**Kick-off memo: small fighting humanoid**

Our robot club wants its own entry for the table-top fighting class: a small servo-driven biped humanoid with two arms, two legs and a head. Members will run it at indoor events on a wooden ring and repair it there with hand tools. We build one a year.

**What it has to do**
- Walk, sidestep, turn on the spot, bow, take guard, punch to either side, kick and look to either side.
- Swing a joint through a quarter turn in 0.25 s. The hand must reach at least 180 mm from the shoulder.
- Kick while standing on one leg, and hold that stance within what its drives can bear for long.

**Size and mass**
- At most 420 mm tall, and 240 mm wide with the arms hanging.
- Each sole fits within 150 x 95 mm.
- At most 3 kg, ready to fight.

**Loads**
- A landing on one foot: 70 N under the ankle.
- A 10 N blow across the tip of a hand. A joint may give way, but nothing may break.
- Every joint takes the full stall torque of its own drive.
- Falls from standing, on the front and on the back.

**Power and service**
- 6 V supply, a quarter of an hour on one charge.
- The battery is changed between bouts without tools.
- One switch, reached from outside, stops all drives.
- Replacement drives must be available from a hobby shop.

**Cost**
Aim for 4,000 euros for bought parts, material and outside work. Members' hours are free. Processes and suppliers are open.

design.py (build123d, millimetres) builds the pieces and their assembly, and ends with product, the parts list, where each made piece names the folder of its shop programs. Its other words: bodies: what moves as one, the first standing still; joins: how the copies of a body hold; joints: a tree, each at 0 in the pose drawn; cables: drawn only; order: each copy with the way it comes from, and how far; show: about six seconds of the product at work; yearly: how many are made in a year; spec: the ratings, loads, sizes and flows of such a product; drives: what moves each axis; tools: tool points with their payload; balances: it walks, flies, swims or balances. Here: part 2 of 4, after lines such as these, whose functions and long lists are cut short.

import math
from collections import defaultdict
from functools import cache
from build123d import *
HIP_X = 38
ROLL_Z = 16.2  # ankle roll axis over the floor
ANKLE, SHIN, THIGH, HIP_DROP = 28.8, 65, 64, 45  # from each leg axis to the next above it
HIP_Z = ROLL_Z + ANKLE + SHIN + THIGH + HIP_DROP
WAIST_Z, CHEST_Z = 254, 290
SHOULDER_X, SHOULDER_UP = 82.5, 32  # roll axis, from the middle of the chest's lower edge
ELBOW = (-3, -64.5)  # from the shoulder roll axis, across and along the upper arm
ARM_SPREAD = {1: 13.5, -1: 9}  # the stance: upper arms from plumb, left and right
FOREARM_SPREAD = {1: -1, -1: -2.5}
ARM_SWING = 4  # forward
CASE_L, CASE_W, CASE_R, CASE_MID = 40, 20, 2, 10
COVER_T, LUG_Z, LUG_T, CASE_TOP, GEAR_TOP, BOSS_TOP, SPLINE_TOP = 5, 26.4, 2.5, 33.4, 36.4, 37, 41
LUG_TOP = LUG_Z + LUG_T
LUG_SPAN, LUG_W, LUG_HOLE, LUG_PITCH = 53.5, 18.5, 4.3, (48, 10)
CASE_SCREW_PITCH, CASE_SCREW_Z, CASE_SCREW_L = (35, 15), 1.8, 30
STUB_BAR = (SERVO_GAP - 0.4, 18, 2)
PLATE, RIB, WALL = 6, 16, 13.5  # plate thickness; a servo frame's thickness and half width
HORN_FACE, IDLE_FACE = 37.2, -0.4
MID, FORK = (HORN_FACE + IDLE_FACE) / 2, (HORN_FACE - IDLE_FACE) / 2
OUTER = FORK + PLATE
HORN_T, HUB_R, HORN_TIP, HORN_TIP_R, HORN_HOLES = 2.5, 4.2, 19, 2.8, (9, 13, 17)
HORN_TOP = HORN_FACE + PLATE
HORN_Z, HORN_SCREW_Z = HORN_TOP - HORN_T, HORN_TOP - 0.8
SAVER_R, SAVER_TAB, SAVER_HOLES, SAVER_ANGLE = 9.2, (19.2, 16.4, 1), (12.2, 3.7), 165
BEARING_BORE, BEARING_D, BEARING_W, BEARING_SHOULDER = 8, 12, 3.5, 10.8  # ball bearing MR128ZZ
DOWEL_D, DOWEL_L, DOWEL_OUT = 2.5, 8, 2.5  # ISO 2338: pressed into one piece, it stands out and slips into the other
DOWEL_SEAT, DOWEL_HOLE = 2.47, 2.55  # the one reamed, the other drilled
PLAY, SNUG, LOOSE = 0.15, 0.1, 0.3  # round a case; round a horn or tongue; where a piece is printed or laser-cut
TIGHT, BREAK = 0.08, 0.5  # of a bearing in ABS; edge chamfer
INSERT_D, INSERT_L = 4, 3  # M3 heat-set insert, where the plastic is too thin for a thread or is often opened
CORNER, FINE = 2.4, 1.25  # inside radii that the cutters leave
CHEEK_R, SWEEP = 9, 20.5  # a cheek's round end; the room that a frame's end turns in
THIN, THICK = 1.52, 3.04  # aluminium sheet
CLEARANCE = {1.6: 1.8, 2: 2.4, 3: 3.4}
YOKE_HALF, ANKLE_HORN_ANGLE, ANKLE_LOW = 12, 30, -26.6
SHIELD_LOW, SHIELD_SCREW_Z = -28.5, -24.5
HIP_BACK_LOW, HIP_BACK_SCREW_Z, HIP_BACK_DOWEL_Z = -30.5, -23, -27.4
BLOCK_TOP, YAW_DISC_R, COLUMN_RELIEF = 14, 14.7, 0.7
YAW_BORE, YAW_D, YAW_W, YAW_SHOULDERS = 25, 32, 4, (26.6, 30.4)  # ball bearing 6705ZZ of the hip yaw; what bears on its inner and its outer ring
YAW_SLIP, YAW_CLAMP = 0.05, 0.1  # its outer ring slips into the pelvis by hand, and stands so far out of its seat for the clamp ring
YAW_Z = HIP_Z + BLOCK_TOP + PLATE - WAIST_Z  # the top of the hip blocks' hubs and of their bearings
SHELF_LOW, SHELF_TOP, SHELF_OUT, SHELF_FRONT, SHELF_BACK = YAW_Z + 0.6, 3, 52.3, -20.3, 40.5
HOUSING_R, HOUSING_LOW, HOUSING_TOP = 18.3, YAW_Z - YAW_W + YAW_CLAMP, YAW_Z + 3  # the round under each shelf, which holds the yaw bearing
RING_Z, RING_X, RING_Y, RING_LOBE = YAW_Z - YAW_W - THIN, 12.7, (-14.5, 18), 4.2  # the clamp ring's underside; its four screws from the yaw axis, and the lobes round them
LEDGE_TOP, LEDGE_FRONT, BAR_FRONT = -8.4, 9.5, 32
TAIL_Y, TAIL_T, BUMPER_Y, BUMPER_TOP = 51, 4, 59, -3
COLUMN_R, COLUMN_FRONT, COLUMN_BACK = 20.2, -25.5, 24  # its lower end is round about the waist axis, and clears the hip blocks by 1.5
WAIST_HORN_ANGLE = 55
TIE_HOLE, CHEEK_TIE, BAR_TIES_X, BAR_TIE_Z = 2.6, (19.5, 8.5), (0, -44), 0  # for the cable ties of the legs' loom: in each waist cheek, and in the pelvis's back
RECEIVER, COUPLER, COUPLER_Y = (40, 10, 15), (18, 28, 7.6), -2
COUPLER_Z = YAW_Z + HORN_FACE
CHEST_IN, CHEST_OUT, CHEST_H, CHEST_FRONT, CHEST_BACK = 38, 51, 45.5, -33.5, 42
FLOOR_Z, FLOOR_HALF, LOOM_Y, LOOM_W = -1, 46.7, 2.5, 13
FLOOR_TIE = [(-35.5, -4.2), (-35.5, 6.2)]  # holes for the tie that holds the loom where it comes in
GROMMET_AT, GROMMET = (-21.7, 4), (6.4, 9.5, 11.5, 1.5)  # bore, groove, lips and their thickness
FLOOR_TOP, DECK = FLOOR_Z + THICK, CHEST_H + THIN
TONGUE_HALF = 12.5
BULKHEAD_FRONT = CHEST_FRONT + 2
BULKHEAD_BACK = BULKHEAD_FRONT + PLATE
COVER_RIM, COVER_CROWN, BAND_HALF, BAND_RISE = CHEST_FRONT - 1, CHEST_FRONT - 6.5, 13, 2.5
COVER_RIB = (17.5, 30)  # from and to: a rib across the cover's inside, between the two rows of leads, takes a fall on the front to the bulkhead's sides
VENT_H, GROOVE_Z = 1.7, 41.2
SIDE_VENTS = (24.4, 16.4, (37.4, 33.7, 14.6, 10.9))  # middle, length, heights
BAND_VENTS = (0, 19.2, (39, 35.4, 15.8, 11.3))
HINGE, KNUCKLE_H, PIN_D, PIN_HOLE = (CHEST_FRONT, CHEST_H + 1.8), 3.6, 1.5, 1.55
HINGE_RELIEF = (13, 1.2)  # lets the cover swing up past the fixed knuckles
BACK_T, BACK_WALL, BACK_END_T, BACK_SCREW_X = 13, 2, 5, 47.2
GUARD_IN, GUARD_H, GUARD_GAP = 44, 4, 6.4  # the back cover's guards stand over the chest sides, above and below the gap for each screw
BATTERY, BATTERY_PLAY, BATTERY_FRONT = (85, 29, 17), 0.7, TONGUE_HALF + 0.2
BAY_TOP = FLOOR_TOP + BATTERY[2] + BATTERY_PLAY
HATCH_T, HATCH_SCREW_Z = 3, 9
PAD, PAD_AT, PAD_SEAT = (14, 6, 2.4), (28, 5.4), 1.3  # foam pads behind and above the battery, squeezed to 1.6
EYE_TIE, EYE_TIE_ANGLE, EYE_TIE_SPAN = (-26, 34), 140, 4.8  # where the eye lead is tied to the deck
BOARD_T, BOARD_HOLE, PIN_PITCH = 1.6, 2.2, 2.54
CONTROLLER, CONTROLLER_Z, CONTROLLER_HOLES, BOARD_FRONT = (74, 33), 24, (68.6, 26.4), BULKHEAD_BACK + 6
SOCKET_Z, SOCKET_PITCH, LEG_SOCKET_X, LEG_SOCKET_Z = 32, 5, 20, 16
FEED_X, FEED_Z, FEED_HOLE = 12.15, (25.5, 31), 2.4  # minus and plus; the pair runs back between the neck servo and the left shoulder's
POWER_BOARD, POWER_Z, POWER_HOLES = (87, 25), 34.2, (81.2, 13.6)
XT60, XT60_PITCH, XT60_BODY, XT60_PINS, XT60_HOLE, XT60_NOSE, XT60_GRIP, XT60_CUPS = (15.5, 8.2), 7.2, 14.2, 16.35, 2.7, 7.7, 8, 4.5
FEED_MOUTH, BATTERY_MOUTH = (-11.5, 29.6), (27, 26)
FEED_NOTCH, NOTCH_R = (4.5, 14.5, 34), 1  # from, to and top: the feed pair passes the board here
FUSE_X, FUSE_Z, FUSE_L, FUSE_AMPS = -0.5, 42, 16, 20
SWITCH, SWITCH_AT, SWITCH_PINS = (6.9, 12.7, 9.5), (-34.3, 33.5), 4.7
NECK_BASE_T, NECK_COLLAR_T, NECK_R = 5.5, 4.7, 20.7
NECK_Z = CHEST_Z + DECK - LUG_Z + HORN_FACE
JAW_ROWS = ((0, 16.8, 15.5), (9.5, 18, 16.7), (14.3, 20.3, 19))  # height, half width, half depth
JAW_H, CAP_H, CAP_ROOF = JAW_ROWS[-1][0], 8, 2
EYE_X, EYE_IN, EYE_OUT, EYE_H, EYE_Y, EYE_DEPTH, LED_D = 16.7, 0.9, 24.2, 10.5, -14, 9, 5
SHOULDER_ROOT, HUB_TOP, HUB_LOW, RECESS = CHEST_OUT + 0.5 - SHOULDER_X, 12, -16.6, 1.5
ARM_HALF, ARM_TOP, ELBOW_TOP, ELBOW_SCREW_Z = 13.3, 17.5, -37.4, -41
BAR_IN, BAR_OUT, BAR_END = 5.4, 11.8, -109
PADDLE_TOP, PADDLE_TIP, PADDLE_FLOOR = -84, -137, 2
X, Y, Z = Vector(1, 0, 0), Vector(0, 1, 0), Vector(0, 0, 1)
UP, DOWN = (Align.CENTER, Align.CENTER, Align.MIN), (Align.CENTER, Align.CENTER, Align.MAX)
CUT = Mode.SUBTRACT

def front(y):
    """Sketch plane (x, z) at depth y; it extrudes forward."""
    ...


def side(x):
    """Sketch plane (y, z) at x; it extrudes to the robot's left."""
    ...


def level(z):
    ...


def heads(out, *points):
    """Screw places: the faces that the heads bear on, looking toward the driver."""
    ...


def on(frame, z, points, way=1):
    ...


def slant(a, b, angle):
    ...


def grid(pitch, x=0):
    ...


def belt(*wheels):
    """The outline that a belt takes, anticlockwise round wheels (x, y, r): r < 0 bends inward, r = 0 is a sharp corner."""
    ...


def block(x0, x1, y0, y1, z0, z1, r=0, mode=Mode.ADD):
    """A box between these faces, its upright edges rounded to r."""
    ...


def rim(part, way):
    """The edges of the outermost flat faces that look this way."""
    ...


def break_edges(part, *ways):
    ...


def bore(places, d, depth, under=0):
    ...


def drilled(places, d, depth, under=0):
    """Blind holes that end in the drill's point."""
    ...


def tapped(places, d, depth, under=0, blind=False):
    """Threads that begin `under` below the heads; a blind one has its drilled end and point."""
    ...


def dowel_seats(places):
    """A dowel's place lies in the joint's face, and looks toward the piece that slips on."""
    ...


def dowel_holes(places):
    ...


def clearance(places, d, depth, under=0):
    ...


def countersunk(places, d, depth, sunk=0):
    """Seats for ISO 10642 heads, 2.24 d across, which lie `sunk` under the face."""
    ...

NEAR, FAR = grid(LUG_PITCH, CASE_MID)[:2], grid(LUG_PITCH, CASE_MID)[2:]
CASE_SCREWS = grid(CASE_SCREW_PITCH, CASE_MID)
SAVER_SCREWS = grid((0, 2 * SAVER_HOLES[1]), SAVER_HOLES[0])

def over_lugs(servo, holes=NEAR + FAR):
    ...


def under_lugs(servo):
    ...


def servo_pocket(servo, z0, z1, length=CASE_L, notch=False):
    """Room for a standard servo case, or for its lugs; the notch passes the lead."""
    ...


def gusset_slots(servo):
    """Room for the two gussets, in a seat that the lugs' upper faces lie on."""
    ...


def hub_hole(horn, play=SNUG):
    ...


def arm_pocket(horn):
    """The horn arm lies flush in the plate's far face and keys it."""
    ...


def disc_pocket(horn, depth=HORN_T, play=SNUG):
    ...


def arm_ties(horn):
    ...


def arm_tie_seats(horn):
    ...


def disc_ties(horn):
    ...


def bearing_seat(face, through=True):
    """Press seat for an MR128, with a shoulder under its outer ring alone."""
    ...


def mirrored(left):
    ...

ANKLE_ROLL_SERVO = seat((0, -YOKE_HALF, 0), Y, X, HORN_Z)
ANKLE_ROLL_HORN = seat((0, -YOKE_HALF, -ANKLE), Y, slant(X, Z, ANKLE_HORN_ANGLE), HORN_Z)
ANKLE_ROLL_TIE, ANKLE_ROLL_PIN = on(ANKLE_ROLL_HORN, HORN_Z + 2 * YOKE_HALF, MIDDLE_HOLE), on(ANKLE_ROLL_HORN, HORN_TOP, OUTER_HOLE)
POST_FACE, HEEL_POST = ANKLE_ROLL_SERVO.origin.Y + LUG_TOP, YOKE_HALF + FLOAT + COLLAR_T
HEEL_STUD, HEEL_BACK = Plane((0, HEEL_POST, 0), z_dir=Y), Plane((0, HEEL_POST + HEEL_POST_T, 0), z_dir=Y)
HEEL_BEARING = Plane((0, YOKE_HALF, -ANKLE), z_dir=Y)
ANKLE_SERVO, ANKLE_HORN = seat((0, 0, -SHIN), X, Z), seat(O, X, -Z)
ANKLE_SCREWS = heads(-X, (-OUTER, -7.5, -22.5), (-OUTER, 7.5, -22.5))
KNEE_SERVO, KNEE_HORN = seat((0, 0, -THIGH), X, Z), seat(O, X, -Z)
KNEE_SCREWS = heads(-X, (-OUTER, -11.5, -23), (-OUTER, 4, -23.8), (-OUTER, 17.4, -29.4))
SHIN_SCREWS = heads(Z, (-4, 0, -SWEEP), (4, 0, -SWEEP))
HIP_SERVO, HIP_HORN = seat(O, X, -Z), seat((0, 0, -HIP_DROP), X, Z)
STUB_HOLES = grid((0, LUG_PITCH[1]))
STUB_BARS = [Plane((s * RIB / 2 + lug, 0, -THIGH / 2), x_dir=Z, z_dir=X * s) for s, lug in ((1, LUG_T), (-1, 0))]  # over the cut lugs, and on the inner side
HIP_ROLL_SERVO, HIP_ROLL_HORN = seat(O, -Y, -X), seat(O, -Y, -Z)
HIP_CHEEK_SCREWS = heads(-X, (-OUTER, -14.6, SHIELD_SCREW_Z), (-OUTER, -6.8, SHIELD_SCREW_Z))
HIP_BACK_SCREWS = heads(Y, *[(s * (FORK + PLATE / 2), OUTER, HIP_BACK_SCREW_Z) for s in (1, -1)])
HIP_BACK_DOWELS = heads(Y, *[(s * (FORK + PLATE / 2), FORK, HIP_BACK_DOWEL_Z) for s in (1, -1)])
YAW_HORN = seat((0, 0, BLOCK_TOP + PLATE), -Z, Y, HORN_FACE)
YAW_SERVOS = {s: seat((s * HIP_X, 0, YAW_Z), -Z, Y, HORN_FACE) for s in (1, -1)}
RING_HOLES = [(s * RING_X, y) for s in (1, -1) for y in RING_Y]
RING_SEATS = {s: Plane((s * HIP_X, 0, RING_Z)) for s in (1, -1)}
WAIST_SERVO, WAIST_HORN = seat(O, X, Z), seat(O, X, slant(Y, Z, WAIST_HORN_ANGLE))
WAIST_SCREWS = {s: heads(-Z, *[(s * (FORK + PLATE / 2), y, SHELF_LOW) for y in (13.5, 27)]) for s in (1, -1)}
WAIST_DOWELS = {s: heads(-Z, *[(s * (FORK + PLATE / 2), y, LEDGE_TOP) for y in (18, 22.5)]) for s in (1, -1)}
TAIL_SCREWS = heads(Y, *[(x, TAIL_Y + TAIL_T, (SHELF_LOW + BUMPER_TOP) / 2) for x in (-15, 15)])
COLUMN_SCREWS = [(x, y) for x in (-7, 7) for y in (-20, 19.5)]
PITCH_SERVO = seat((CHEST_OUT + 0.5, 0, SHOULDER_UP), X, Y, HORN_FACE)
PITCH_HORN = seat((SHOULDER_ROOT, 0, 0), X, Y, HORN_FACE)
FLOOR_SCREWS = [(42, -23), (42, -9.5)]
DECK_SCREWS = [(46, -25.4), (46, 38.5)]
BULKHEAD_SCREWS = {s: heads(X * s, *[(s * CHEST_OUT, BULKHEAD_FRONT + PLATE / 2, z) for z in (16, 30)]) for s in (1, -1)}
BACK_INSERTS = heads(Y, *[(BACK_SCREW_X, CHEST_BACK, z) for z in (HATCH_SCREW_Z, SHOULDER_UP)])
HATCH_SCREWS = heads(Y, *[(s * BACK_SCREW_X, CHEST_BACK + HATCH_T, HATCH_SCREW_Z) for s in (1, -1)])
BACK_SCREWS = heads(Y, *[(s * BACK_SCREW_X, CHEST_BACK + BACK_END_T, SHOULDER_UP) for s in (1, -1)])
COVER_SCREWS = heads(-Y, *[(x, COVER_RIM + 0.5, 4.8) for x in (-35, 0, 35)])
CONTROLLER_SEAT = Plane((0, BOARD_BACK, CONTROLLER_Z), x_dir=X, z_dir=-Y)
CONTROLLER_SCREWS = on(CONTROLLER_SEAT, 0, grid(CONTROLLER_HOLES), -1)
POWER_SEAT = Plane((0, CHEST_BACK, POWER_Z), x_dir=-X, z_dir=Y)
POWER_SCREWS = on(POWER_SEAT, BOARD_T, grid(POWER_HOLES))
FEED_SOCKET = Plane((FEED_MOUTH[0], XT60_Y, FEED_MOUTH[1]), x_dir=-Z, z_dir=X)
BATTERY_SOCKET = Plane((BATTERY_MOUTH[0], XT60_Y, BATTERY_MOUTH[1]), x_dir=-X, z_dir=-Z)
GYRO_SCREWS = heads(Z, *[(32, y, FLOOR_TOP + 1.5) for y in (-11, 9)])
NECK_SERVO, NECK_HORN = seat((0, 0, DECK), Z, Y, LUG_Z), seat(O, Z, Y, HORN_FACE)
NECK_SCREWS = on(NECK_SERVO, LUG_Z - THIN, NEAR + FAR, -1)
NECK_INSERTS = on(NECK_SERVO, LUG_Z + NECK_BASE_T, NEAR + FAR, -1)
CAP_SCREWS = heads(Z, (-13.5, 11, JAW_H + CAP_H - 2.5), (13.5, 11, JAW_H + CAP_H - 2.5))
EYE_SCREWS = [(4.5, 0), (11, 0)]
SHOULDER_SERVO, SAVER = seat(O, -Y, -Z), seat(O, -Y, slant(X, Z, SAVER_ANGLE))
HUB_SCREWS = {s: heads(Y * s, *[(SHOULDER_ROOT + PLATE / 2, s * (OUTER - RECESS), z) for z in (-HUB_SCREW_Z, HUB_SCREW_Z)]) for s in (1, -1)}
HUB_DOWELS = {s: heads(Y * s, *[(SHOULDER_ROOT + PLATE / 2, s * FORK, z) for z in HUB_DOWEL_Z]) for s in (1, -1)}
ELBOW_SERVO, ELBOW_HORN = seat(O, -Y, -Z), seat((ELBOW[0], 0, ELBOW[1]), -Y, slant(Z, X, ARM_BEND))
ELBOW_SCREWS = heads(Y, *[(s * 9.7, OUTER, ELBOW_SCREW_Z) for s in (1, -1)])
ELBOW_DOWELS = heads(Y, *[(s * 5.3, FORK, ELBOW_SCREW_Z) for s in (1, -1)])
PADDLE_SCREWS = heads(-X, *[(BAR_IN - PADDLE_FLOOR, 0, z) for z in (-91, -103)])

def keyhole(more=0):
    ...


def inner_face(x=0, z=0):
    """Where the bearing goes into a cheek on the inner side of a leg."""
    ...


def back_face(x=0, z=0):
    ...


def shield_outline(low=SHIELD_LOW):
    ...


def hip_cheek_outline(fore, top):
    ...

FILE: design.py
@cache
def make_left_hip_cheek():
    with BuildPart() as cheek:
        with BuildSketch(side(-OUTER)):
            add(hip_cheek_outline(-FORK, SHIELD_SCREW_Z + 4.6))
        extrude(amount=PLATE)
        bearing_seat(inner_face(z=-HIP_DROP))
        break_edges(cheek, X, -X)
        countersunk(HIP_CHEEK_SCREWS, 3, PLATE)
        tapped(HIP_BACK_SCREWS[1:], 3, 7, PLATE, blind=True)
        dowel_seats(HIP_BACK_DOWELS[1:])
    return cheek.part


def make_right_hip_cheek():
    return mirrored(make_left_hip_cheek())


def make_hip_back_plate():
    """The idler side of the hip roll."""
    with BuildPart() as plate:
        with BuildSketch(front(OUTER)):
            add(shield_outline(HIP_BACK_LOW))
        extrude(amount=PLATE)
        bearing_seat(back_face())
        break_edges(plate, Y, -Y)
        clearance(HIP_BACK_SCREWS, 3, PLATE)
        dowel_holes(HIP_BACK_DOWELS)
    return plate.part


def make_hip_block():
    """The hub that is pressed into the yaw bearing, with the bridge under it that holds the roll servo."""
    inner, outer = -CASE_MID - LUG_SPAN / 2, -CASE_MID + LUG_SPAN / 2 + 0.5
    with BuildPart() as hip:
        with Locations((0, 0, BLOCK_TOP)):
            Cylinder(YAW_DISC_R, PLATE - YAW_W - 0.5, align=UP)
            Cylinder(YAW_SHOULDERS[0] / 2, PLATE - YAW_W, align=UP)
            Cylinder((YAW_BORE + TIGHT) / 2, PLATE, align=UP)
        break_edges(hip, Z)
        block(inner, outer, -RIB / 2, RIB / 2, -CASE_W / 2, BLOCK_TOP, 1)
        block(inner, -21, -RIB / 2, RIB / 2, BLOCK_TOP - COLUMN_RELIEF, BLOCK_TOP, mode=CUT)  # the waist column swings over this end
        block(-CASE_MID - CASE_L / 2 - PLAY, -CASE_MID + CASE_L / 2 + PLAY, -RIB / 2, RIB / 2, -CASE_W / 2, CASE_W / 2 + PLAY, mode=CUT)
        disc_pocket(YAW_HORN, HORN_T + BLOCK_TOP - CASE_W / 2)
        block(-7, 7, -RIB / 2, RIB / 2, CASE_W / 2, BLOCK_TOP, mode=CUT)  # blunts the bridge where the horn's pocket parts it
        break_edges(hip, -Z)
        countersunk(disc_ties(YAW_HORN), 2, PLATE - HORN_T)
        tapped(over_lugs(HIP_ROLL_SERVO), 3, RIB, LUG_T)
    return hip.part


# ================================================================ pelvis and waist
def housing_outline(*tail):
    """Round the yaw bearing and the four screws of its clamp ring; the front is arched."""
    flank = [(RING_X, RING_Y[0], RING_LOBE), (0, 0, HOUSING_R), (RING_X, RING_Y[1], RING_LOBE), *tail]
    return belt((0, 10, 10 - SHELF_FRONT - 0.3), *flank, *[(-x, y, r) for x, y, r in reversed(flank)])


def make_clamp_ring():
    """Holds the yaw bearing's outer ring up against the shoulder in the pelvis, so that the leg's tilt goes into screws and shoulder."""
    with BuildPart() as ring:
        extrude(housing_outline(), THIN)
        bore([level(THIN)], YAW_SHOULDERS[1], THIN)
        countersunk(on(Plane.XY, 0, RING_HOLES, -1), 2, THIN)
    return ring.part


def make_pelvis():
    inside = OUTER + 0.1
    with BuildPart() as pelvis:
        with BuildSketch(level(SHELF_LOW)):
            left = [(inside - CORNER, BAR_FRONT - CORNER, -CORNER), (inside + 1, SHELF_FRONT + 1, 1), (SHELF_OUT - 1.5, SHELF_FRONT + 1.5, 1.5), (SHELF_OUT - 3, SHELF_BACK - 3, 3)]
            add(belt(*left, *[(-x, y, r) for x, y, r in reversed(left)]))
        extrude(amount=SHELF_TOP - SHELF_LOW)
        with BuildSketch(level(HOUSING_LOW)):  # each housing runs on backward under its servo
            with Locations((HIP_X, 0), (-HIP_X, 0)):
                add(housing_outline((CASE_W / 2, CASE_MID + CASE_L / 2 - 1, 2)))
        extrude(amount=HOUSING_TOP - HOUSING_LOW)
        for servo in YAW_SERVOS.values():
            servo_pocket(servo, LUG_TOP - 12, LUG_TOP, LUG_SPAN + 1)
            servo_pocket(servo, LUG_TOP, HORN_FACE + YAW_Z - SHELF_LOW)
            gusset_slots(servo)
        break_edges(pelvis, Z)
        with BuildSketch(level(SHELF_LOW)):  # ledges for the waist cheeks
            add(belt((19.5, LEDGE_FRONT + 2, 2), (inside - CORNER, LEDGE_FRONT - CORNER, -CORNER), (inside + 0.5, LEDGE_FRONT - 3, 0), (inside + 0.5, BAR_FRONT + 1, 0),
                     (14.5, BAR_FRONT + 1, 0), (17.5 - CORNER, BAR_FRONT - CORNER, -CORNER)))
            mirror(about=Plane.YZ)
        extrude(amount=LEDGE_TOP - SHELF_LOW)
        with BuildSketch(level(SHELF_LOW)):  # two horns carry the tail plate, and their ends take a fall on the back
            root = SHELF_BACK + CORNER
            add(belt((8, SHELF_BACK - 1, 0), (33, SHELF_BACK - 1, 0), (33, SHELF_BACK, 0), (30 + CORNER, root, -CORNER), (27, BUMPER_Y - 3, 3), (25.6, BUMPER_Y - 3, 3),
                     (22.6 - CORNER, TAIL_Y + CORNER, -CORNER), (12, TAIL_Y - 1, 1), (11 - CORNER, root, -CORNER), (8, SHELF_BACK, 0)))
            mirror(about=Plane.YZ)
        extrude(amount=BUMPER_TOP - SHELF_LOW)
        mouths = heads(-Z, (HIP_X, 0, HOUSING_LOW), (-HIP_X, 0, HOUSING_LOW))
        bore(mouths, YAW_D + YAW_SLIP, YAW_Z - HOUSING_LOW)
        bore(mouths, YAW_SHOULDERS[1], SHELF_LOW + LOOSE - HOUSING_LOW)
        break_edges(pelvis, -Z)
        block(-inside - 3, inside + 3, -4, 4, -4, SHELF_TOP, mode=CUT)  # clears the waist horn's screw
        for s in (1, -1):
            tapped(under_lugs(YAW_SERVOS[s]), 3, HORN_FACE - LUG_TOP, LUG_T, blind=True)
            clearance(WAIST_SCREWS[s], 3, LEDGE_TOP - SHELF_LOW)
            bore([WAIST_SCREWS[s][0].offset(SHELF_LOW - HOUSING_LOW)], 6.2, SHELF_LOW - HOUSING_LOW)  # room for that screw's head
            drilled(heads(Z, *[p.origin for p in WAIST_DOWELS[s]]), DOWEL_HOLE, DOWEL_OUT + 0.5)
            tapped(on(RING_SEATS[s], 0, RING_HOLES, -1), 2, 5.1, THIN + YAW_CLAMP, blind=True)
        tapped(TAIL_SCREWS, 3, 7, TAIL_T, blind=True)
        bore(heads(Y, *[(x, SHELF_BACK, BAR_TIE_Z) for x in BAR_TIES_X]), TIE_HOLE, SHELF_BACK - BAR_FRONT)
    return pelvis.part


def make_tail_plate():
    """Hangs behind the hips. The receiver lies on the front of its long right wing, which shields it."""
    def half(wing):
        return [(8, -55, 4), (17, -47, -5), (wing, -37, 4), (wing, -31, 4), (25, -20, -5), (16, BUMPER_TOP - 4, 4)]

    with BuildPart() as tail:
        with BuildSketch(front(TAIL_Y + TAIL_T)):
            add(belt(*half(26), *[(-x, z, r) for x, z, r in reversed(half(60))]))
        extrude(amount=TAIL_T)
        break_edges(tail, Y)
        clearance(TAIL_SCREWS, 3, TAIL_T)
    return tail.part


def waist_cheek_outline():
    tip = slant(X, Y, WAIST_HORN_ANGLE) * HORN_TIP
    return belt((0, LEDGE_TOP + 13, 13), (30.2, LEDGE_TOP, 0), (26.2, 3, 4), (tip.X, tip.Y, 5.5))


def make_waist_horn_cheek():
    with BuildPart() as cheek:
        with BuildSketch(side(FORK)):
            add(waist_cheek_outline())
        extrude(amount=PLATE)
        arm_pocket(WAIST_HORN)
        break_edges(cheek, X, -X)
        arm_tie_seats(WAIST_HORN)
        tapped(WAIST_SCREWS[1], 3, 7, LEDGE_TOP - SHELF_LOW, blind=True)
        dowel_seats(WAIST_DOWELS[1])
        bore(heads(X, (OUTER, *CHEEK_TIE)), TIE_HOLE, PLATE)
    return cheek.part


def make_waist_idler_cheek():
    with BuildPart() as cheek:
        with BuildSketch(side(-OUTER)):
            add(waist_cheek_outline())
        extrude(amount=PLATE)
        bearing_seat(inner_face())
        break_edges(cheek, X, -X)
        tapped(WAIST_SCREWS[-1], 3, 7, LEDGE_TOP - SHELF_LOW, blind=True)
        dowel_seats(WAIST_DOWELS[-1])
        bore(heads(-X, (-OUTER, *CHEEK_TIE)), TIE_HOLE, PLATE)
    return cheek.part


def make_waist_column():
    top = CHEST_Z + FLOOR_Z - WAIST_Z
    tongue = [(TONGUE_HALF + CORNER, top + CORNER, -CORNER), (TONGUE_HALF - 1.5, top + 3.5, 1.5)]
    with BuildPart() as column:
        with BuildSketch(side(-WALL)):
            add(belt((-12, -16.5, 0), (0, 0, COLUMN_R), (12, -16.5, 0), (COLUMN_BACK, top, 0), *tongue,
                     *[(-y, z, r) for y, z, r in reversed(tongue)], (COLUMN_FRONT, top, 0)))
        extrude(amount=2 * WALL)
        servo_pocket(WAIST_SERVO, 0, LUG_Z, notch=True)
        servo_pocket(WAIST_SERVO, LUG_Z, HORN_FACE, LUG_SPAN)
        break_edges(column, X, -X)
        tapped(over_lugs(WAIST_SERVO), 3, 9, LUG_T, blind=True)
        tapped(on(Plane.XY, top, COLUMN_SCREWS), 3, 8, blind=True)
    return column.part


# ================================================================ chest
def both_sides(points):
    return [(s * x, y) for s in (1, -1) for x, y in points]


def make_chest_floor():
    with BuildPart() as floor:
        block(-FLOOR_HALF, FLOOR_HALF, BULKHEAD_FRONT, CHEST_BACK, FLOOR_Z, FLOOR_TOP, 2)
        block(-WALL - 0.2, WALL + 0.2, -TONGUE_HALF - CORNER - 0.2, TONGUE_HALF + CORNER + 0.2, FLOOR_Z, FLOOR_TOP, 0.6, CUT)
        for s in (1, -1):
            block(s * 18, s * 36, 17, 36, FLOOR_Z, FLOOR_TOP, 3, CUT)  # air for the battery and the controller
            block(s * 17, s * 35, -25, -15.5 if s > 0 else -8, FLOOR_Z, FLOOR_TOP, 3, CUT)
            block(s * (CHEST_IN - LOOSE), s * CHEST_OUT, CHEST_FRONT - 5, CHEST_FRONT + 3.7, FLOOR_Z, FLOOR_TOP, 0.6, CUT)
        block(-11, 11, 28, CHEST_BACK + 5, FLOOR_Z, FLOOR_TOP, 5, CUT)  # a finger draws the battery out here
        block(-CHEST_OUT - 5, -CHEST_IN - 1, LOOM_Y - LOOM_W / 2, LOOM_Y + LOOM_W / 2, FLOOR_Z, FLOOR_TOP, 3, CUT)  # way of the leg loom
        bore(on(Plane.XY, FLOOR_TOP, [GROMMET_AT]), GROMMET[1], THICK)
        bore(on(Plane.XY, FLOOR_TOP, FLOOR_TIE), TIE_HOLE, THICK)
        countersunk(on(Plane.XY, FLOOR_TOP, COLUMN_SCREWS) + on(Plane.XY, FLOOR_Z, both_sides(FLOOR_SCREWS), -1), 3, THICK)
        tapped(GYRO_SCREWS, 2, THICK, 1.5)
    return floor.part


def eye_tie_holes():
    return [Vector(*EYE_TIE, DECK) + slant(X, Y, EYE_TIE_ANGLE) * s * EYE_TIE_SPAN / 2 for s in (1, -1)]


def make_chest_deck():
    with BuildPart() as deck:
        block(-CHEST_OUT + 1.5, CHEST_OUT - 1.5, CHEST_FRONT + 1.5, CHEST_BACK - 0.1, CHEST_H, DECK, 2)
        block(-15, 15, CHEST_FRONT - 2, BULKHEAD_BACK + 0.3, CHEST_H, DECK, 1, CUT)
        block(-CHEST_IN, CHEST_IN, CHEST_BACK - 3.5, CHEST_BACK + 2, CHEST_H, DECK, 1, CUT)  # clear of the power board's pins
        servo_pocket(NECK_SERVO, LUG_Z - THIN, LUG_Z, notch=True)
        for s in (1, -1):
            block(s * 17.5, s * 32.5, -21.5, -11, CHEST_H, DECK, 1.5, CUT)  # the arms' and the eyes' leads and plugs pass here
        clearance(on(Plane.XY, DECK, both_sides(DECK_SCREWS)) + NECK_SCREWS, 3, THIN)
        bore(heads(Z, *eye_tie_holes()), 1.8, THIN)
    return deck.part


@cache
def make_left_chest_side():
    with BuildPart() as frame:
        with BuildSketch(side(CHEST_IN)):
            add(belt((CHEST_FRONT + 1.5, 1.5, 1.5), (CHEST_BACK, 0, 0), (CHEST_BACK, CHEST_H, 0), (CHEST_FRONT + 1.5, CHEST_H - 1.5, 1.5)))
            with Locations((LOOM_Y, 0)):
                RectangleRounded(LOOM_W, 34, 3.5, mode=CUT)  # lets in air, and on the right the leg loom from under the shoulder's sweep
        extrude(amount=CHEST_OUT - CHEST_IN)
        servo_pocket(PITCH_SERVO, LUG_TOP, HORN_FACE)
        servo_pocket(PITCH_SERVO, LUG_TOP - 8, LUG_TOP, LUG_SPAN)
        gusset_slots(PITCH_SERVO)
        break_edges(frame, X)
        with BuildSketch(side(CHEST_IN)):  # rebate for the floor, stopped behind the front face
            with Locations((CHEST_FRONT + 2.2, FLOOR_TOP)):
                RectangleRounded(CHEST_BACK - CHEST_FRONT + 5, 6, FINE, align=(Align.MIN, Align.MAX))
        extrude(amount=FLOOR_HALF + LOOSE - CHEST_IN, mode=CUT)
        with BuildSketch(side(CHEST_IN)):  # the battery's end slides in here, up to a square stop of its whole height
            with Locations((BATTERY_FRONT, BAY_TOP)):
                RectangleRounded(43, BATTERY[2] + 6, CORNER, align=(Align.MIN, Align.MAX))
        extrude(amount=BATTERY[0] / 2 + BATTERY_PLAY - CHEST_IN, mode=CUT)
        tapped(under_lugs(PITCH_SERVO), 3, HORN_FACE - LUG_TOP, LUG_T)
        tapped(on(Plane.XY, FLOOR_TOP, FLOOR_SCREWS, -1), 3, 8, blind=True)
        tapped(on(Plane.XY, CHEST_H, DECK_SCREWS), 3, 7.5, blind=True)
        for mouth, depth in zip(BACK_INSERTS, (5.5, 3.6)):
            drilled([mouth], INSERT_D, depth)
        tapped([p for p in POWER_SCREWS if p.origin.X > 0], 2, 6, BOARD_T)
        countersunk(BULKHEAD_SCREWS[1], 3, CHEST_OUT - CHEST_IN)
    return frame.part


def make_right_chest_side():
    return mirrored(make_left_chest_side())


def knuckles(x0, x1, back):
    for s in (1, -1):
        block(s * x0, s * x1, HINGE[0] - 2, back, CHEST_H, CHEST_H + KNUCKLE_H)


def make_bulkhead():
    """Ties the chest sides, and carries the cover and, on four posts, the controller."""
    sill, lintel, half = FLOOR_TOP + 2.2, CHEST_H - 2.9, 31 - CORNER
    with BuildPart() as wall:
        with BuildSketch(front(BULKHEAD_BACK)):
            with Locations((0, (FLOOR_TOP + CHEST_H) / 2)):
                Rectangle(2 * CHEST_IN, CHEST_H - FLOOR_TOP)
            left = [(6.5, sill + CORNER, CORNER), (half, sill + CORNER, CORNER), (half, lintel - CORNER, CORNER)]
            add(belt((0, COVER_SCREWS[1].origin.Z, -3), *left, *[(-x, z, r) for x, z, r in reversed(left)]), mode=CUT)
        extrude(amount=PLATE)
        knuckles(2.6, 5.4, BULKHEAD_BACK - 2)
        with BuildSketch(CONTROLLER_SEAT.offset(BOARD_T)):
            with Locations(*grid(CONTROLLER_HOLES)):
                Circle(2.7)
        extrude(amount=BOARD_FRONT - BULKHEAD_BACK)
        for s in (1, -1):
            tapped(BULKHEAD_SCREWS[s], 3, 8, CHEST_OUT - CHEST_IN)
        tapped(CONTROLLER_SCREWS, 2, 5.5, BOARD_T, blind=True)
        tapped(COVER_SCREWS, 1.6, PLATE, BULKHEAD_FRONT - COVER_RIM - 0.5)
        bore(heads(X, (8, *HINGE)), PIN_HOLE, 16)
    return wall.part


def cover_section(rise):
    with BuildSketch() as section:
        with BuildLine():
            crown = ThreePointArc((COVER_RIM - rise, 0), (COVER_CROWN - rise, CHEST_H / 2), (COVER_RIM - rise, CHEST_H))
            Polyline(crown @ 1, (BULKHEAD_FRONT, CHEST_H), (BULKHEAD_FRONT, 0), crown @ 0)
        make_face()
    return section.sketch


def make_chest_cover():
    half, (under, over) = CHEST_IN - 0.15, COVER_RIB
    with BuildPart() as cover:
        extrude(Plane.YZ * cover_section(0), half, both=True)
        extrude(Plane.YZ * cover_section(BAND_RISE), BAND_HALF, both=True)
        knuckles(8.5, 11.5, BULKHEAD_FRONT)
        for x, width, low, high, depth in ((0, 2 * half - 6, 8, under, 3.5), (LEG_SOCKET_X, 22, 5.5, under, 3.5), (0, 2 * BAND_HALF - 5, 9.5, under, 5),
                                           (0, 2 * half - 6, over, 40.5, 3.5), (0, 2 * BAND_HALF - 5, over, 37.2, 5)):  # room for the leads
            with BuildSketch(front(BULKHEAD_FRONT)):
                with Locations(*{(s * x, (low + high) / 2) for s in (1, -1)}):
                    RectangleRounded(width, high - low, CORNER)
            extrude(amount=depth, mode=CUT)
        with BuildSketch(front(COVER_RIM + 0.5)):
            for middle, length, heights in (SIDE_VENTS, BAND_VENTS):
                with Locations(*{(s * middle, z) for s in (1, -1) for z in heights}):
                    SlotOverall(length, VENT_H)
        extrude(amount=12, mode=CUT)
        with BuildSketch(front(COVER_RIM - 1.1)):  # the top row is only grooved
            with Locations((SIDE_VENTS[0], GROOVE_Z), (-SIDE_VENTS[0], GROOVE_Z)):
                SlotOverall(SIDE_VENTS[1], VENT_H)
        extrude(amount=12, mode=CUT)
        with BuildSketch(front(BULKHEAD_FRONT)):
            with Locations((0, CHEST_H - HINGE_RELIEF[1] + 2.5)):
                RectangleRounded(HINGE_RELIEF[0], 5, FINE)
        extrude(amount=12, mode=CUT)
        bore([p.offset(8) for p in COVER_SCREWS], 3.4, 8)
        clearance(COVER_SCREWS, 1.6, 4)
        bore(heads(X, (15, *HINGE)), PIN_HOLE, 30)
    return cover.part

def make_back_cover():
    """Covers the power board, and no wire is fixed to it. Its ends are four solid guards, which lead a fall on the back straight into the chest sides
    and keep skin and switch off the floor. Switch, fuse and the battery's plug are reached from outside."""
    face, room = CHEST_BACK + BACK_T, POWER_BOARD[1] + 0.8
    low, high = POWER_Z - room / 2 - 1.5, POWER_Z + room / 2 + 1.5
    with BuildPart() as cover:
        with BuildSketch(front(face + GUARD_H)):
            with Locations((0, POWER_Z)):
                RectangleRounded(2 * CHEST_OUT, high - low, 3)
        extrude(amount=BACK_T + GUARD_H)
        block(-GUARD_IN, GUARD_IN, face, face + GUARD_H, low, high, mode=CUT)
        block(-CHEST_OUT, CHEST_OUT, face, face + GUARD_H, CHEST_H, high, mode=CUT)
        with BuildSketch(front(face + GUARD_H)):
            with Locations((CHEST_OUT, SHOULDER_UP), (-CHEST_OUT, SHOULDER_UP)):
                RectangleRounded(2 * (CHEST_OUT - GUARD_IN), GUARD_GAP, CORNER)
        extrude(amount=BACK_T + GUARD_H - BACK_END_T, mode=CUT)
        block(-CHEST_OUT, CHEST_OUT, face, face + GUARD_H, SHOULDER_UP - GUARD_GAP / 2, SHOULDER_UP + GUARD_GAP / 2, mode=CUT)
        break_edges(cover, Y)
        for width, depth, r in ((POWER_BOARD[0] + 0.8, BOARD_T + 1.9, FINE), (78, BACK_T - BACK_WALL, CORNER)):
            with BuildSketch(POWER_SEAT):
                RectangleRounded(width, room, r)
            extrude(amount=depth, mode=CUT)
        with BuildSketch(front(face)):
            with Locations(SWITCH_AT):
                RectangleRounded(SWITCH[0] + 2 * LOOSE, SWITCH[1] + 2 * LOOSE, FINE + LOOSE)
        extrude(amount=BACK_WALL, mode=CUT)
        with BuildSketch(front(face)):
            with Locations((FUSE_X, FUSE_Z + 3.5)):
                RectangleRounded(FUSE_L + 6, 16, CORNER)
        extrude(amount=5, mode=CUT)
        with BuildSketch(front(face)):  # finger room round the battery's plug
            with Locations((BATTERY_MOUTH[0], BATTERY_MOUTH[1] - 4)):
                RectangleRounded(XT60[0] + 16, 12, CORNER)
        extrude(amount=BACK_T, mode=CUT)
        clearance(BACK_SCREWS, 3, BACK_END_T)
    return cover.part


def make_battery_hatch():
    """Two thumb screws hold it, and its pads press the battery to its stops. The battery's lead comes out under it."""
    with BuildPart() as hatch:
        with BuildSketch(front(CHEST_BACK + HATCH_T)):
            RectangleRounded(2 * CHEST_OUT, BAY_TOP - LOOSE, 3, align=(Align.CENTER, Align.MIN))
            with Locations((BATTERY_MOUTH[0], BATTERY_MOUTH[1] - XT60_GRIP - XT60_NOSE - LOOSE)):  # the plug is drawn down into this notch
                RectangleRounded(XT60[0] + 5, 15, CORNER, align=(Align.CENTER, Align.MIN), mode=CUT)
            with Locations((-7, 0)):
                RectangleRounded(26, 15, 3, mode=CUT)
            with Locations((-11, 13.5), (7, 13.5)):
                SlotOverall(14, 2.5, mode=CUT)
        extrude(amount=HATCH_T)
        with BuildSketch(front(CHEST_BACK + PAD_SEAT)):
            with Locations(*both_sides([PAD_AT])):
                RectangleRounded(PAD[0] + 0.8, PAD[1] + 0.8, FINE)
        extrude(amount=PAD_SEAT, mode=CUT)
        clearance(HATCH_SCREWS, 3, HATCH_T)
    return hatch.part


def laminate(size, holes):
    block(-size[0] / 2, size[0] / 2, -size[1] / 2, size[1] / 2, 0, BOARD_T)
    bore(on(Plane.XY, BOARD_T, grid(holes)), BOARD_HOLE, BOARD_T)


def make_controller_board():
    with BuildPart() as board:
        laminate(CONTROLLER, CONTROLLER_HOLES)
        bore(on(Plane.XY, BOARD_T, [(FEED_X, z - CONTROLLER_Z) for z in FEED_Z]), FEED_HOLE, BOARD_T)
    return board.part


def make_power_board():
    pins = [POWER_SEAT.to_local_coords(socket.from_local_coords((x, 0, -XT60_PINS))) for socket in (FEED_SOCKET, BATTERY_SOCKET) for x, _ in grid((XT60_PITCH, 0))]
    with BuildPart() as board:
        laminate(POWER_BOARD, POWER_HOLES)
        block(-FEED_NOTCH[0], -FEED_NOTCH[1], -POWER_BOARD[1], FEED_NOTCH[2] - POWER_Z, 0, BOARD_T, NOTCH_R, CUT)
        bore(on(Plane.XY, BOARD_T, [(pin.X, pin.Y) for pin in pins]), XT60_HOLE, BOARD_T)
    return board.part


# ================================================================ neck and head
def neck_outline(*shoulder):
    return belt((0, 0, NECK_R), *shoulder, (10, 35.5, 6), (-10, 35.5, 6), *[(-x, y, r) for x, y, r in shoulder])


def make_neck_base():
    with BuildPart() as base:
        extrude(level(DECK) * neck_outline((31, 9, 8)), NECK_BASE_T)
        chamfer(rim(base, Z), 3)
        servo_pocket(NECK_SERVO, LUG_Z, LUG_TOP, LUG_SPAN)
        servo_pocket(NECK_SERVO, LUG_TOP, HORN_FACE)
        gusset_slots(NECK_SERVO)
        clearance(NECK_SCREWS, 3, NECK_BASE_T, THIN)
    return base.part


def make_neck_collar():
    with BuildPart() as collar:
        extrude(level(DECK + NECK_BASE_T) * neck_outline(), NECK_COLLAR_T)
        fillet(rim(collar, Z) + rim(collar, -Z), 2)
        servo_pocket(NECK_SERVO, LUG_TOP, HORN_TOP)
        bore(NECK_INSERTS, INSERT_D, NECK_COLLAR_T)
    return collar.part


def make_jaw():
    with BuildPart() as jaw:
        for z, x, y in JAW_ROWS:
            with BuildSketch(level(z)):
                RectangleRounded(2 * x, 2 * y, 1.5)
        loft(ruled=True)
        block(-15, 15, -14, 14, PLATE, JAW_H, 3, CUT)
        with Locations(*[(p.origin.X, p.origin.Y, PLATE) for p in CAP_SCREWS]):
            Cylinder(3.2, JAW_H - PLATE, align=UP)
        disc_pocket(NECK_HORN, play=LOOSE)
        countersunk(disc_ties(NECK_HORN), 2, PLATE - HORN_T)
        bore(CAP_SCREWS, 1.7, 9, CAP_H - 2.5)
        block(-3, 3, 12, 22, JAW_H - 5, JAW_H, mode=CUT)  # way of the eye lead
    return jaw.part


def make_head_cap():
    _, x, y = JAW_ROWS[-1]
    with BuildPart() as cap:
        block(-x, x, -y, y, JAW_H, JAW_H + CAP_H, 1.5)
        break_edges(cap, Z)
        block(-x + 3, x - 3, -y + 2, 6, JAW_H, JAW_H + CAP_H - CAP_ROOF, CORNER, CUT)
        bore([p.offset(2.5) for p in CAP_SCREWS], 5, 2.5)
        bore(CAP_SCREWS, 2.4, CAP_H)
        bore(heads(Z, (0, 0, JAW_H + CAP_H)), 6, CAP_H)  # way of the eye lead
        clearance(on(Plane.XY, JAW_H + CAP_H, both_sides([(x, EYE_Y) for x, _ in EYE_SCREWS])), 2, CAP_H)
    return cap.part


def make_eye():
    with BuildPart() as eye:
        with BuildSketch(front(EYE_DEPTH / 2)):
            add(belt((EYE_IN, 0, 0), (EYE_OUT - 2, 2, 2), (EYE_OUT - 2, EYE_H - 2, 2), (12, EYE_H - 3, 3), (EYE_IN + 1, EYE_H - 3, 1)))
            with Locations((EYE_X, EYE_H / 2)):
                Circle(LED_D / 2 + SNUG, mode=CUT)
        extrude(amount=EYE_DEPTH)
        break_edges(eye, Y, -Y)
        tapped(on(Plane.XY, 0, EYE_SCREWS, -1), 2, 4.8, blind=True)
    return eye.part


# ================================================================ arm
def make_shoulder_hub():
    """Between the shoulder plates, on the pitch horn."""
    with BuildPart() as hub:
        block(SHOULDER_ROOT, SHOULDER_ROOT + PLATE, -FORK, FORK, HUB_LOW, HUB_TOP)
        disc_pocket(PITCH_HORN)
        break_edges(hub, X)
        countersunk(disc_ties(PITCH_HORN), 2, PLATE - HORN_T)
        tapped(HUB_SCREWS[1] + HUB_SCREWS[-1], 3, 8.3, PLATE - RECESS, blind=True)
        dowel_seats(HUB_DOWELS[1] + HUB_DOWELS[-1])
    return hub.part


def shoulder_outline():
    return belt((SHOULDER_ROOT, -18, 0), (0, 0, 12.4), (13.7, 17.2, 0.7), (SHOULDER_ROOT, HUB_TOP, 0))


def shoulder_recesses():
    """Lightening pockets between the rims, and the low strip for the hub's screws."""
    with BuildSketch() as pockets:
        add(belt((10.7, 14.1, FINE), (-3.2, 12.4, FINE), (0, 0, -11.4), (10.1, 7.8, FINE)))
        add(belt((-21.7, -13.1, FINE), (-9.2, -10.8, FINE), (-10.2, -8.9, FINE), (-21.7, -5.8, FINE)))
        add(belt((-21.7, 4.4, FINE), (-20.1, 10.3, FINE), (-21.7, 10.1, FINE)))
        with Locations((SHOULDER_ROOT + 2.5, 0)):
            Rectangle(8, 50)
    return pockets.sketch


@cache
def make_left_shoulder_plate():
    with BuildPart() as plate:
        extrude(front(-FORK) * shoulder_outline(), PLATE)
        hub_hole(SAVER)
        break_edges(plate, Y)
        extrude(SAVER.offset(HORN_Z) * keyhole(SNUG), HORN_T, mode=CUT)
        extrude(front(-OUTER) * shoulder_recesses(), -RECESS, mode=CUT)
        bore(on(SAVER, HORN_Z, SAVER_SCREWS), INSERT_D, PLATE - HORN_T)
        clearance(HUB_SCREWS[-1], 3, PLATE)
        drilled(heads(Y, *[p.origin for p in HUB_DOWELS[-1]]), DOWEL_HOLE, DOWEL_OUT + 0.2)
    return plate.part


def make_right_shoulder_plate():
    return mirrored(make_left_shoulder_plate())


@cache
def make_left_shoulder_back_plate():
    with BuildPart() as plate:
        extrude(front(OUTER) * shoulder_outline(), PLATE)
        bearing_seat(back_face())
        break_edges(plate, -Y)
        extrude(front(OUTER) * shoulder_recesses(), RECESS, mode=CUT)
        clearance(HUB_SCREWS[1], 3, PLATE)
        dowel_holes(HUB_DOWELS[1])
    return plate.part


def make_right_shoulder_back_plate():
    return mirrored(make_left_shoulder_back_plate())


def make_saver_plate():
    with BuildPart() as plate:
        with BuildSketch():
            add(keyhole(SNUG - LOOSE))
            Circle(SAVER_R + LOOSE, mode=CUT)
            with Locations((0, 0)):
                Rectangle(14.4, 30, mode=CUT)
            with Locations(*SAVER_SCREWS):
                Circle(CLEARANCE[3] / 2, mode=CUT)
        extrude(amount=THIN)
    return plate.part


def elbow_outline():
    return belt((*ELBOW, 9.3), (4.5, -47, 8.3), (ARM_HALF - 2, ELBOW_TOP - 2, 2), (2 - ARM_HALF, ELBOW_TOP - 2, 2))


@cache
def make_left_upper_arm():
    with BuildPart() as arm:
        extrude(front(FORK) * elbow_outline(), FORK + OUTER)
        with BuildSketch(front(FORK)):  # the forearm's room
            with Locations(ELBOW):
                Circle(SWEEP)
            with Locations((0, -66.5)):
                Rectangle(60, 40)
        extrude(amount=2 * FORK, mode=CUT)
        with BuildSketch(front(RIB / 2)):
            add(belt((ARM_HALF - 6, ARM_TOP - 6, 6), (6 - ARM_HALF, ARM_TOP - 6, 6), (-ARM_HALF, ELBOW_TOP - 2, 0), (ARM_HALF, ELBOW_TOP - 2, 0)))
        extrude(amount=RIB)
        servo_pocket(SHOULDER_SERVO, LUG_Z - RIB, LUG_Z, notch=True)
        block(-2.5, 2.5, FORK - 6, FORK, ELBOW_TOP - 12, ELBOW_TOP, mode=CUT)  # way of the elbow lead
        arm_pocket(ELBOW_HORN)
        break_edges(arm, -Y)
        arm_tie_seats(ELBOW_HORN)
        tapped(over_lugs(SHOULDER_SERVO), 3, RIB, LUG_T)
        tapped(ELBOW_SCREWS, 3, 7, PLATE, blind=True)
        dowel_seats(ELBOW_DOWELS)
        bore(heads(-Y, (ARM_HALF - 2.8, -OUTER, ELBOW_TOP - 2.6)), 1.5, PLATE)
    return arm.part


def make_right_upper_arm():
    return mirrored(make_left_upper_arm())


@cache
def make_left_elbow_plate():
    with BuildPart() as plate:
        extrude(front(OUTER) * elbow_outline(), PLATE)
        bearing_seat(back_face(*ELBOW))
        break_edges(plate, Y, -Y)
        clearance(ELBOW_SCREWS, 3, PLATE)
        dowel_holes(ELBOW_DOWELS)
    return plate.part


def make_right_elbow_plate():
    return mirrored(make_left_elbow_plate())


def make_forearm():
    near, far, wall = CASE_L / 2 - CASE_MID + PLAY, -CASE_L / 2 - CASE_MID - PLAY, CASE_W / 2 + PLAY
    with BuildPart() as arm:
        with BuildSketch(front(RIB / 2)):
            add(belt((BAR_OUT, BAR_END, 0), (ARM_HALF - 20, -20, 20), (ARM_HALF - 7, 9.5, 7), (-5.3, 13.3, 4), (-9.3, near, 0),
                     (wall - CORNER, near - CORNER, -CORNER), (wall - CORNER, far + CORNER, -CORNER), (-10, far, 0), (-8, -38.2, 2),
                     (BAR_IN - 6, -56, -6), (BAR_IN, BAR_END, 0)))
            add(belt((-3, -38.8, FINE), (3.8, -45.4, FINE), (3.8, -38.8, FINE)), mode=CUT)
        extrude(amount=RIB)
        break_edges(arm, Y, -Y)
        tapped(over_lugs(ELBOW_SERVO), 3, RIB, LUG_T)
        tapped(PADDLE_SCREWS, 2, BAR_OUT - BAR_IN + 1, PADDLE_FLOOR)
    return arm.part


def make_paddle():
    with BuildPart() as paddle:
        with BuildSketch(side(BAR_IN - PADDLE_FLOOR)):
            add(belt((10, PADDLE_TOP - 2, 2), (-10, PADDLE_TOP - 2, 2), (-3, PADDLE_TIP + 11, 11), (3, PADDLE_TIP + 11, 11)))
        extrude(amount=PLATE)
        break_edges(paddle, X, -X)
        with BuildSketch(side(BAR_IN)):
            with Locations((0, BAR_END - CORNER + 20)):
                RectangleRounded(RIB + 2 * SNUG, 40, CORNER)
        extrude(amount=PLATE, mode=CUT)
        countersunk(PADDLE_SCREWS, 2, PADDLE_FLOOR)
    return paddle.part


# ================================================================ links, and the order in which they go together
places, bodies, joins, joints, drives = defaultdict(list), {"pelvis": []}, [], [], []
HAND = {1: "left", -1: "right"}
STALL, RATED, SPEED = 1.3, 0.65, 460  # N m and degrees a second, of each servo but the hip rolls'
HIP_STALL, HIP_RATED, HIP_SPEED = 2.35, 1, 400  # they carry the whole weight on one leg
VOLTS, STALL_AMPS = 6, 2


def listed(v):
    return [round(c, 4) for c in v]


class Link:
    """A body's frame in the stance. On the right (s = -1) it mirrors what was laid out for the left."""

    def __init__(self, body, origin, s=1, spread=0, swing=0):
        self.body, self.s = body, s
        self.pose = Pos(s * origin[0], origin[1], origin[2]) * Rot(-swing, 0, 0) * Rot(0, -s * spread, 0)

    def point(self, p):
        x, y, z = p
        return (self.pose * Pos(self.s * x, y, z)).position

    def way(self, v):
        return self.point(v) - self.pose.position

    def put(self, piece, frame=None, turned=False):
        """Places a copy and gives its name. A `turned` piece serves the right side half a turn round."""
        if frame:
            place = Plane(self.point(frame.origin), x_dir=self.way(frame.x_dir), z_dir=self.way(frame.z_dir)).location
        else:
            place = self.pose * Rot(0, 0, 180 if turned and self.s < 0 else 0)
        places[piece].append(place)
        bodies.setdefault(self.body, []).append(f"{piece}-{len(places[piece])}")
        return bodies[self.body][-1]

    def handed(self, piece):
        return self.put(f"{HAND[self.s].title()} {piece}")

    def step(self, copies, way=None, travel=60):
        copies = [copies] if isinstance(copies, str) else copies
        return [{"put": copies, "from": listed(self.way(way)), "travel": travel} if way else {"put": copies}]

    def group(self, name, steps, way, travel=70):
        name = f"{self.body} {name}"
        return [{"group": name, "steps": steps}] + self.step("@" + name, way, travel)

    def screws(self, piece, frames, travel=35):
        return self.step([self.put(piece, frame) for frame in frames], frames[0].z_dir, travel)


def hinge(name, parent, child, way, low, high, stance=0):
    """A driven axis through the child's origin. Its range counts from the upright pose."""
    joints.append({"name": name, "type": "hinge", "on": parent.body, "moves": child.body, "at": listed(child.pose.position),
                   "axis": listed(child.way(way) * child.s), "range": [low - stance, high - stance]})
    return name


def servo(joint, piece, link, frame, driven, horn, way):
    """Closes a servo with its case screws, and with a rear cover if it runs in a fork; then brings it in from `way`."""
    strong = piece == "Hip servo"
    unit = [link.put(piece, frame), driven.put("Hip output" if strong else "Servo output", horn)]
    rated, peak, speed = (HIP_RATED, HIP_STALL, HIP_SPEED) if strong else (RATED, STALL, SPEED)
    drives.append({"joint": joint, "by": unit, "rated": rated, "peak": peak, "speed": speed, "brake": False})
    steps = link.step(unit)
    if piece != "Stock servo":
        steps += link.step(link.put("Rear cover", frame), -frame.z_dir)
    steps += link.screws("Case screw", on(frame, CASE_SCREW_Z, CASE_SCREWS, -1))
    return link.group(joint + " servo", steps, way)


def dowels_in(link, seat_piece, frames):
    dowels = [link.put("Dowel", frame.offset(DOWEL_OUT - DOWEL_L)) for frame in frames]
    joins.extend([dowel, seat_piece, "press"] for dowel in dowels)
    return link.step(dowels, frames[0].z_dir, 15)


def horn_in(link, horn, piece="Horn arm"):
    ties = arm_ties(horn) if piece == "Horn arm" else disc_ties(horn)
    return link.step(link.put(piece, horn), horn.z_dir) + link.screws("Horn tie screw", ties, 10)


def inserts_in(link, plate, mouths):
    inserts = [link.put("Thread insert", mouth) for mouth in mouths]
    joins.extend([insert, plate, "press"] for insert in inserts)  # pressed in hot, so that the ABS flows round the knurl
    return link.step(plate) + link.step(inserts, mouths[0].z_dir, 10)


def horn_screw(link, horn):
    return link.screws("Horn screw", [horn.offset(HORN_SCREW_Z)])


def bearing_in(link, plate, face, journal_link, journal, end=IDLE_FACE - BEARING_W):
    """Presses a bearing into its plate; the inner ring slides onto the journal and turns with it."""
    outer, inner = link.put("Bearing outer ring", face.offset(-BEARING_W)), journal_link.put("Bearing inner ring", journal.offset(end))
    joins.append([outer, plate, "press"])
    return link.step([outer, inner], face.z_dir, 20)


def idler(link, plate, face, journal_link, journal, fixing, frames):
    steps = link.group("idler plate", link.step(plate) + bearing_in(link, plate, face, journal_link, journal), -face.z_dir)
    return steps + link.screws(fixing, frames)


pelvis, waist, chest = Link("pelvis", (0, 0, WAIST_Z)), Link("trunk", (0, 0, WAIST_Z)), Link("trunk", (0, 0, CHEST_Z))
head = Link("head", (0, 0, NECK_Z))
hinge("waist", pelvis, waist, X, -30, 60)
hinge("neck", chest, head, Z, -80, 80)
legs, arms, ribs = {}, {}, {s: Link("trunk", (0, 0, CHEST_Z), s) for s in HAND}
for s, hand in HAND.items():
    heights = {"hip": HIP_Z, "hip yoke": HIP_Z, "thigh": HIP_Z - HIP_DROP, "shin": ROLL_Z + ANKLE + SHIN, "ankle": ROLL_Z + ANKLE, "foot": ROLL_Z}
    legs[s] = [Link(f"{hand} {name}", (HIP_X, 0, z), s) for name, z in heights.items()]
    root = (SHOULDER_X, 0, CHEST_Z + SHOULDER_UP)
    upper = Link(f"{hand} upper arm", root, s, ARM_SPREAD[s], ARM_SWING)
    elbow = upper.point((ELBOW[0], 0, ELBOW[1]))
    arms[s] = [Link(f"{hand} shoulder", root, s, 0, ARM_SWING), upper, Link(f"{hand} forearm", (s * elbow.X, elbow.Y, elbow.Z), s, FOREARM_SPREAD[s], ARM_SWING)]


def build_leg(s):
    """Gives the steps that put the yaw servo in the pelvis, and those that hang the leg under it."""
    hip, yoke, thigh, shin, ankle, foot = legs[s]
    yaw, roll, pitch, knee, ankle_pitch, ankle_roll = (
        hinge(f"{HAND[s]} {name}", *more) for name, *more in (
            ("hip yaw", pelvis, hip, Z, -30, 30), ("hip roll", hip, yoke, -Y, -15, 60), ("hip pitch", yoke, thigh, -X, -45, 90),
            ("knee", thigh, shin, X, 0, 120), ("ankle pitch", shin, ankle, -X, -30, 60), ("ankle roll", ankle, foot, -Y, -35, 35)))
    first = servo(yaw, "Stock servo", pelvis, YAW_SERVOS[s], hip, YAW_HORN, Z) + pelvis.screws("Lug screw", under_lugs(YAW_SERVOS[s]))
    coupler = pelvis.put("Lead coupler", Plane((s * HIP_X, COUPLER_Y, COUPLER_Z)))
    joins.append([coupler, drives[-1]["by"][0], "glue"])  # double-sided tape
    first += pelvis.step(coupler, Z)

    steps = thigh.step(thigh.put("Thigh frame"))
    steps += servo(pitch, "Thigh servo", thigh, HIP_SERVO, yoke, HIP_HORN, X) + servo(knee, "Thigh servo", thigh, KNEE_SERVO, shin, KNEE_HORN, X)
    steps += thigh.screws("Lug screw", over_lugs(HIP_SERVO, NEAR) + over_lugs(KNEE_SERVO, NEAR))
    for bar, fixing in zip(STUB_BARS, ("Long stub screw", "Stub screw")):
        steps += thigh.step(thigh.put("Stub bar", bar), bar.z_dir) + thigh.screws(fixing, on(bar, STUB_BAR[2], STUB_HOLES))

    calf = shin.step(shin.put("Shin frame")) + servo(ankle_pitch, "Fork servo", shin, ANKLE_SERVO, ankle, ANKLE_HORN, X)
    calf += shin.screws("Lug screw", over_lugs(ANKLE_SERVO))
    knee_yoke = shin.step(shin.handed("knee yoke")) + horn_in(shin, KNEE_HORN) + shin.group("frame", calf, -Z) + shin.screws("Cheek screw", SHIN_SCREWS)
    steps += shin.group("whole", knee_yoke, X) + horn_screw(shin, KNEE_HORN)
    steps += idler(shin, shin.handed("knee cheek"), inner_face(), thigh, KNEE_SERVO, "Button screw", KNEE_SCREWS)

    plate, stud = foot.handed("sole"), foot.put("Pivot stud", HEEL_STUD)
    joins.append([stud, plate, "press"])
    sole = foot.step(plate) + foot.step(stud, -Y, 100) + foot.step(foot.put("Heel washer", HEEL_BACK), Y) + foot.screws("Heel screw", [HEEL_BACK.offset(0.5)], 60)
    ankle_yoke = ankle.handed("ankle yoke")
    below = ankle.step(ankle_yoke) + horn_in(ankle, ANKLE_HORN) + bearing_in(ankle, ankle_yoke, HEEL_BEARING, foot, HEEL_STUD, YOKE_HALF - BEARING_W - HEEL_POST)
    horn, pin = ankle.put("Horn arm", ANKLE_ROLL_HORN), ankle.put("Horn pin", ANKLE_ROLL_PIN[0])
    joins.extend([[horn, ankle_yoke, "press"], [pin, ankle_yoke, "press"]])  # the long tie screw draws both home
    roller = ankle.step(horn) + ankle.step(pin, Y, 10) + servo(ankle_roll, "Stock servo", foot, ANKLE_ROLL_SERVO, ankle, ANKLE_ROLL_HORN, -Y)
    below += ankle.group("roll drive", roller + horn_screw(ankle, ANKLE_ROLL_HORN), -Y) + ankle.screws("Long tie screw", ANKLE_ROLL_TIE)
    steps += ankle.group("whole", below, X) + horn_screw(ankle, ANKLE_HORN)
    steps += idler(ankle, ankle.put("Ankle cheek", turned=True), inner_face(), shin, ANKLE_SERVO, "Button screw", ANKLE_SCREWS)
    steps += [{"group": foot.body, "steps": sole}, {"put": ["@" + foot.body], "path": [[0, BEARING_W + 0.3, 0], [0, 0, -40]]}]
    steps += foot.screws("Lug screw", under_lugs(ANKLE_ROLL_SERVO), 60)

    hip_yoke = yoke.handed("hip yoke")
    shield = yoke.step(hip_yoke) + horn_in(yoke, HIP_ROLL_HORN) + horn_in(yoke, HIP_HORN) + dowels_in(yoke, hip_yoke, HIP_BACK_DOWELS[:1])
    steps += [{"group": yoke.body, "steps": shield}, {"put": ["@" + yoke.body], "path": [[s * 4.3, 0, 0], [0, 0, 60]]}] + horn_screw(yoke, HIP_HORN)
    cheek = yoke.handed("hip cheek")
    inner = yoke.step(cheek) + bearing_in(yoke, cheek, inner_face(z=-HIP_DROP), thigh, HIP_SERVO) + dowels_in(yoke, cheek, HIP_BACK_DOWELS[1:])
    steps += yoke.group("cheek", inner, -X) + yoke.screws("Cheek screw", HIP_CHEEK_SCREWS)

    # The yaw bearing takes the leg's weight and tilt, and leaves the servo the torque. It is pressed onto the hub on the bench, by its inner ring;
    # then the block slips up into the pelvis by hand, where the horn can feel for its spline, and the clamp ring is screwed up.
    hub = hip.put("Hip block", turned=True)
    rings = [pelvis.put("Yaw outer ring", RING_SEATS[s].offset(THIN)), hip.put("Yaw inner ring", level(BLOCK_TOP + PLATE - YAW_W))]
    joins.append([rings[1], hub, "press"])
    turntable = hip.step(hub) + horn_in(hip, YAW_HORN, "Round horn") + pelvis.step(pelvis.put("Clamp ring", RING_SEATS[s]), Z, 20) + hip.step(rings, Z, 20)
    last = hip.group("block", turntable, -Z) + pelvis.screws("Ring screw", on(RING_SEATS[s], 0, RING_HOLES, -1)) + horn_screw(hip, YAW_HORN)
    last += servo(roll, "Hip servo", hip, HIP_ROLL_SERVO, yoke, HIP_ROLL_HORN, -Z) + hip.screws("Lug screw", over_lugs(HIP_ROLL_SERVO))
    last += thigh.group("whole leg", steps, -Y, 140) + horn_screw(yoke, HIP_ROLL_HORN)
    return first, last + idler(yoke, yoke.put("Hip back plate"), back_face(), hip, HIP_ROLL_SERVO, "Plate screw", HIP_BACK_SCREWS)
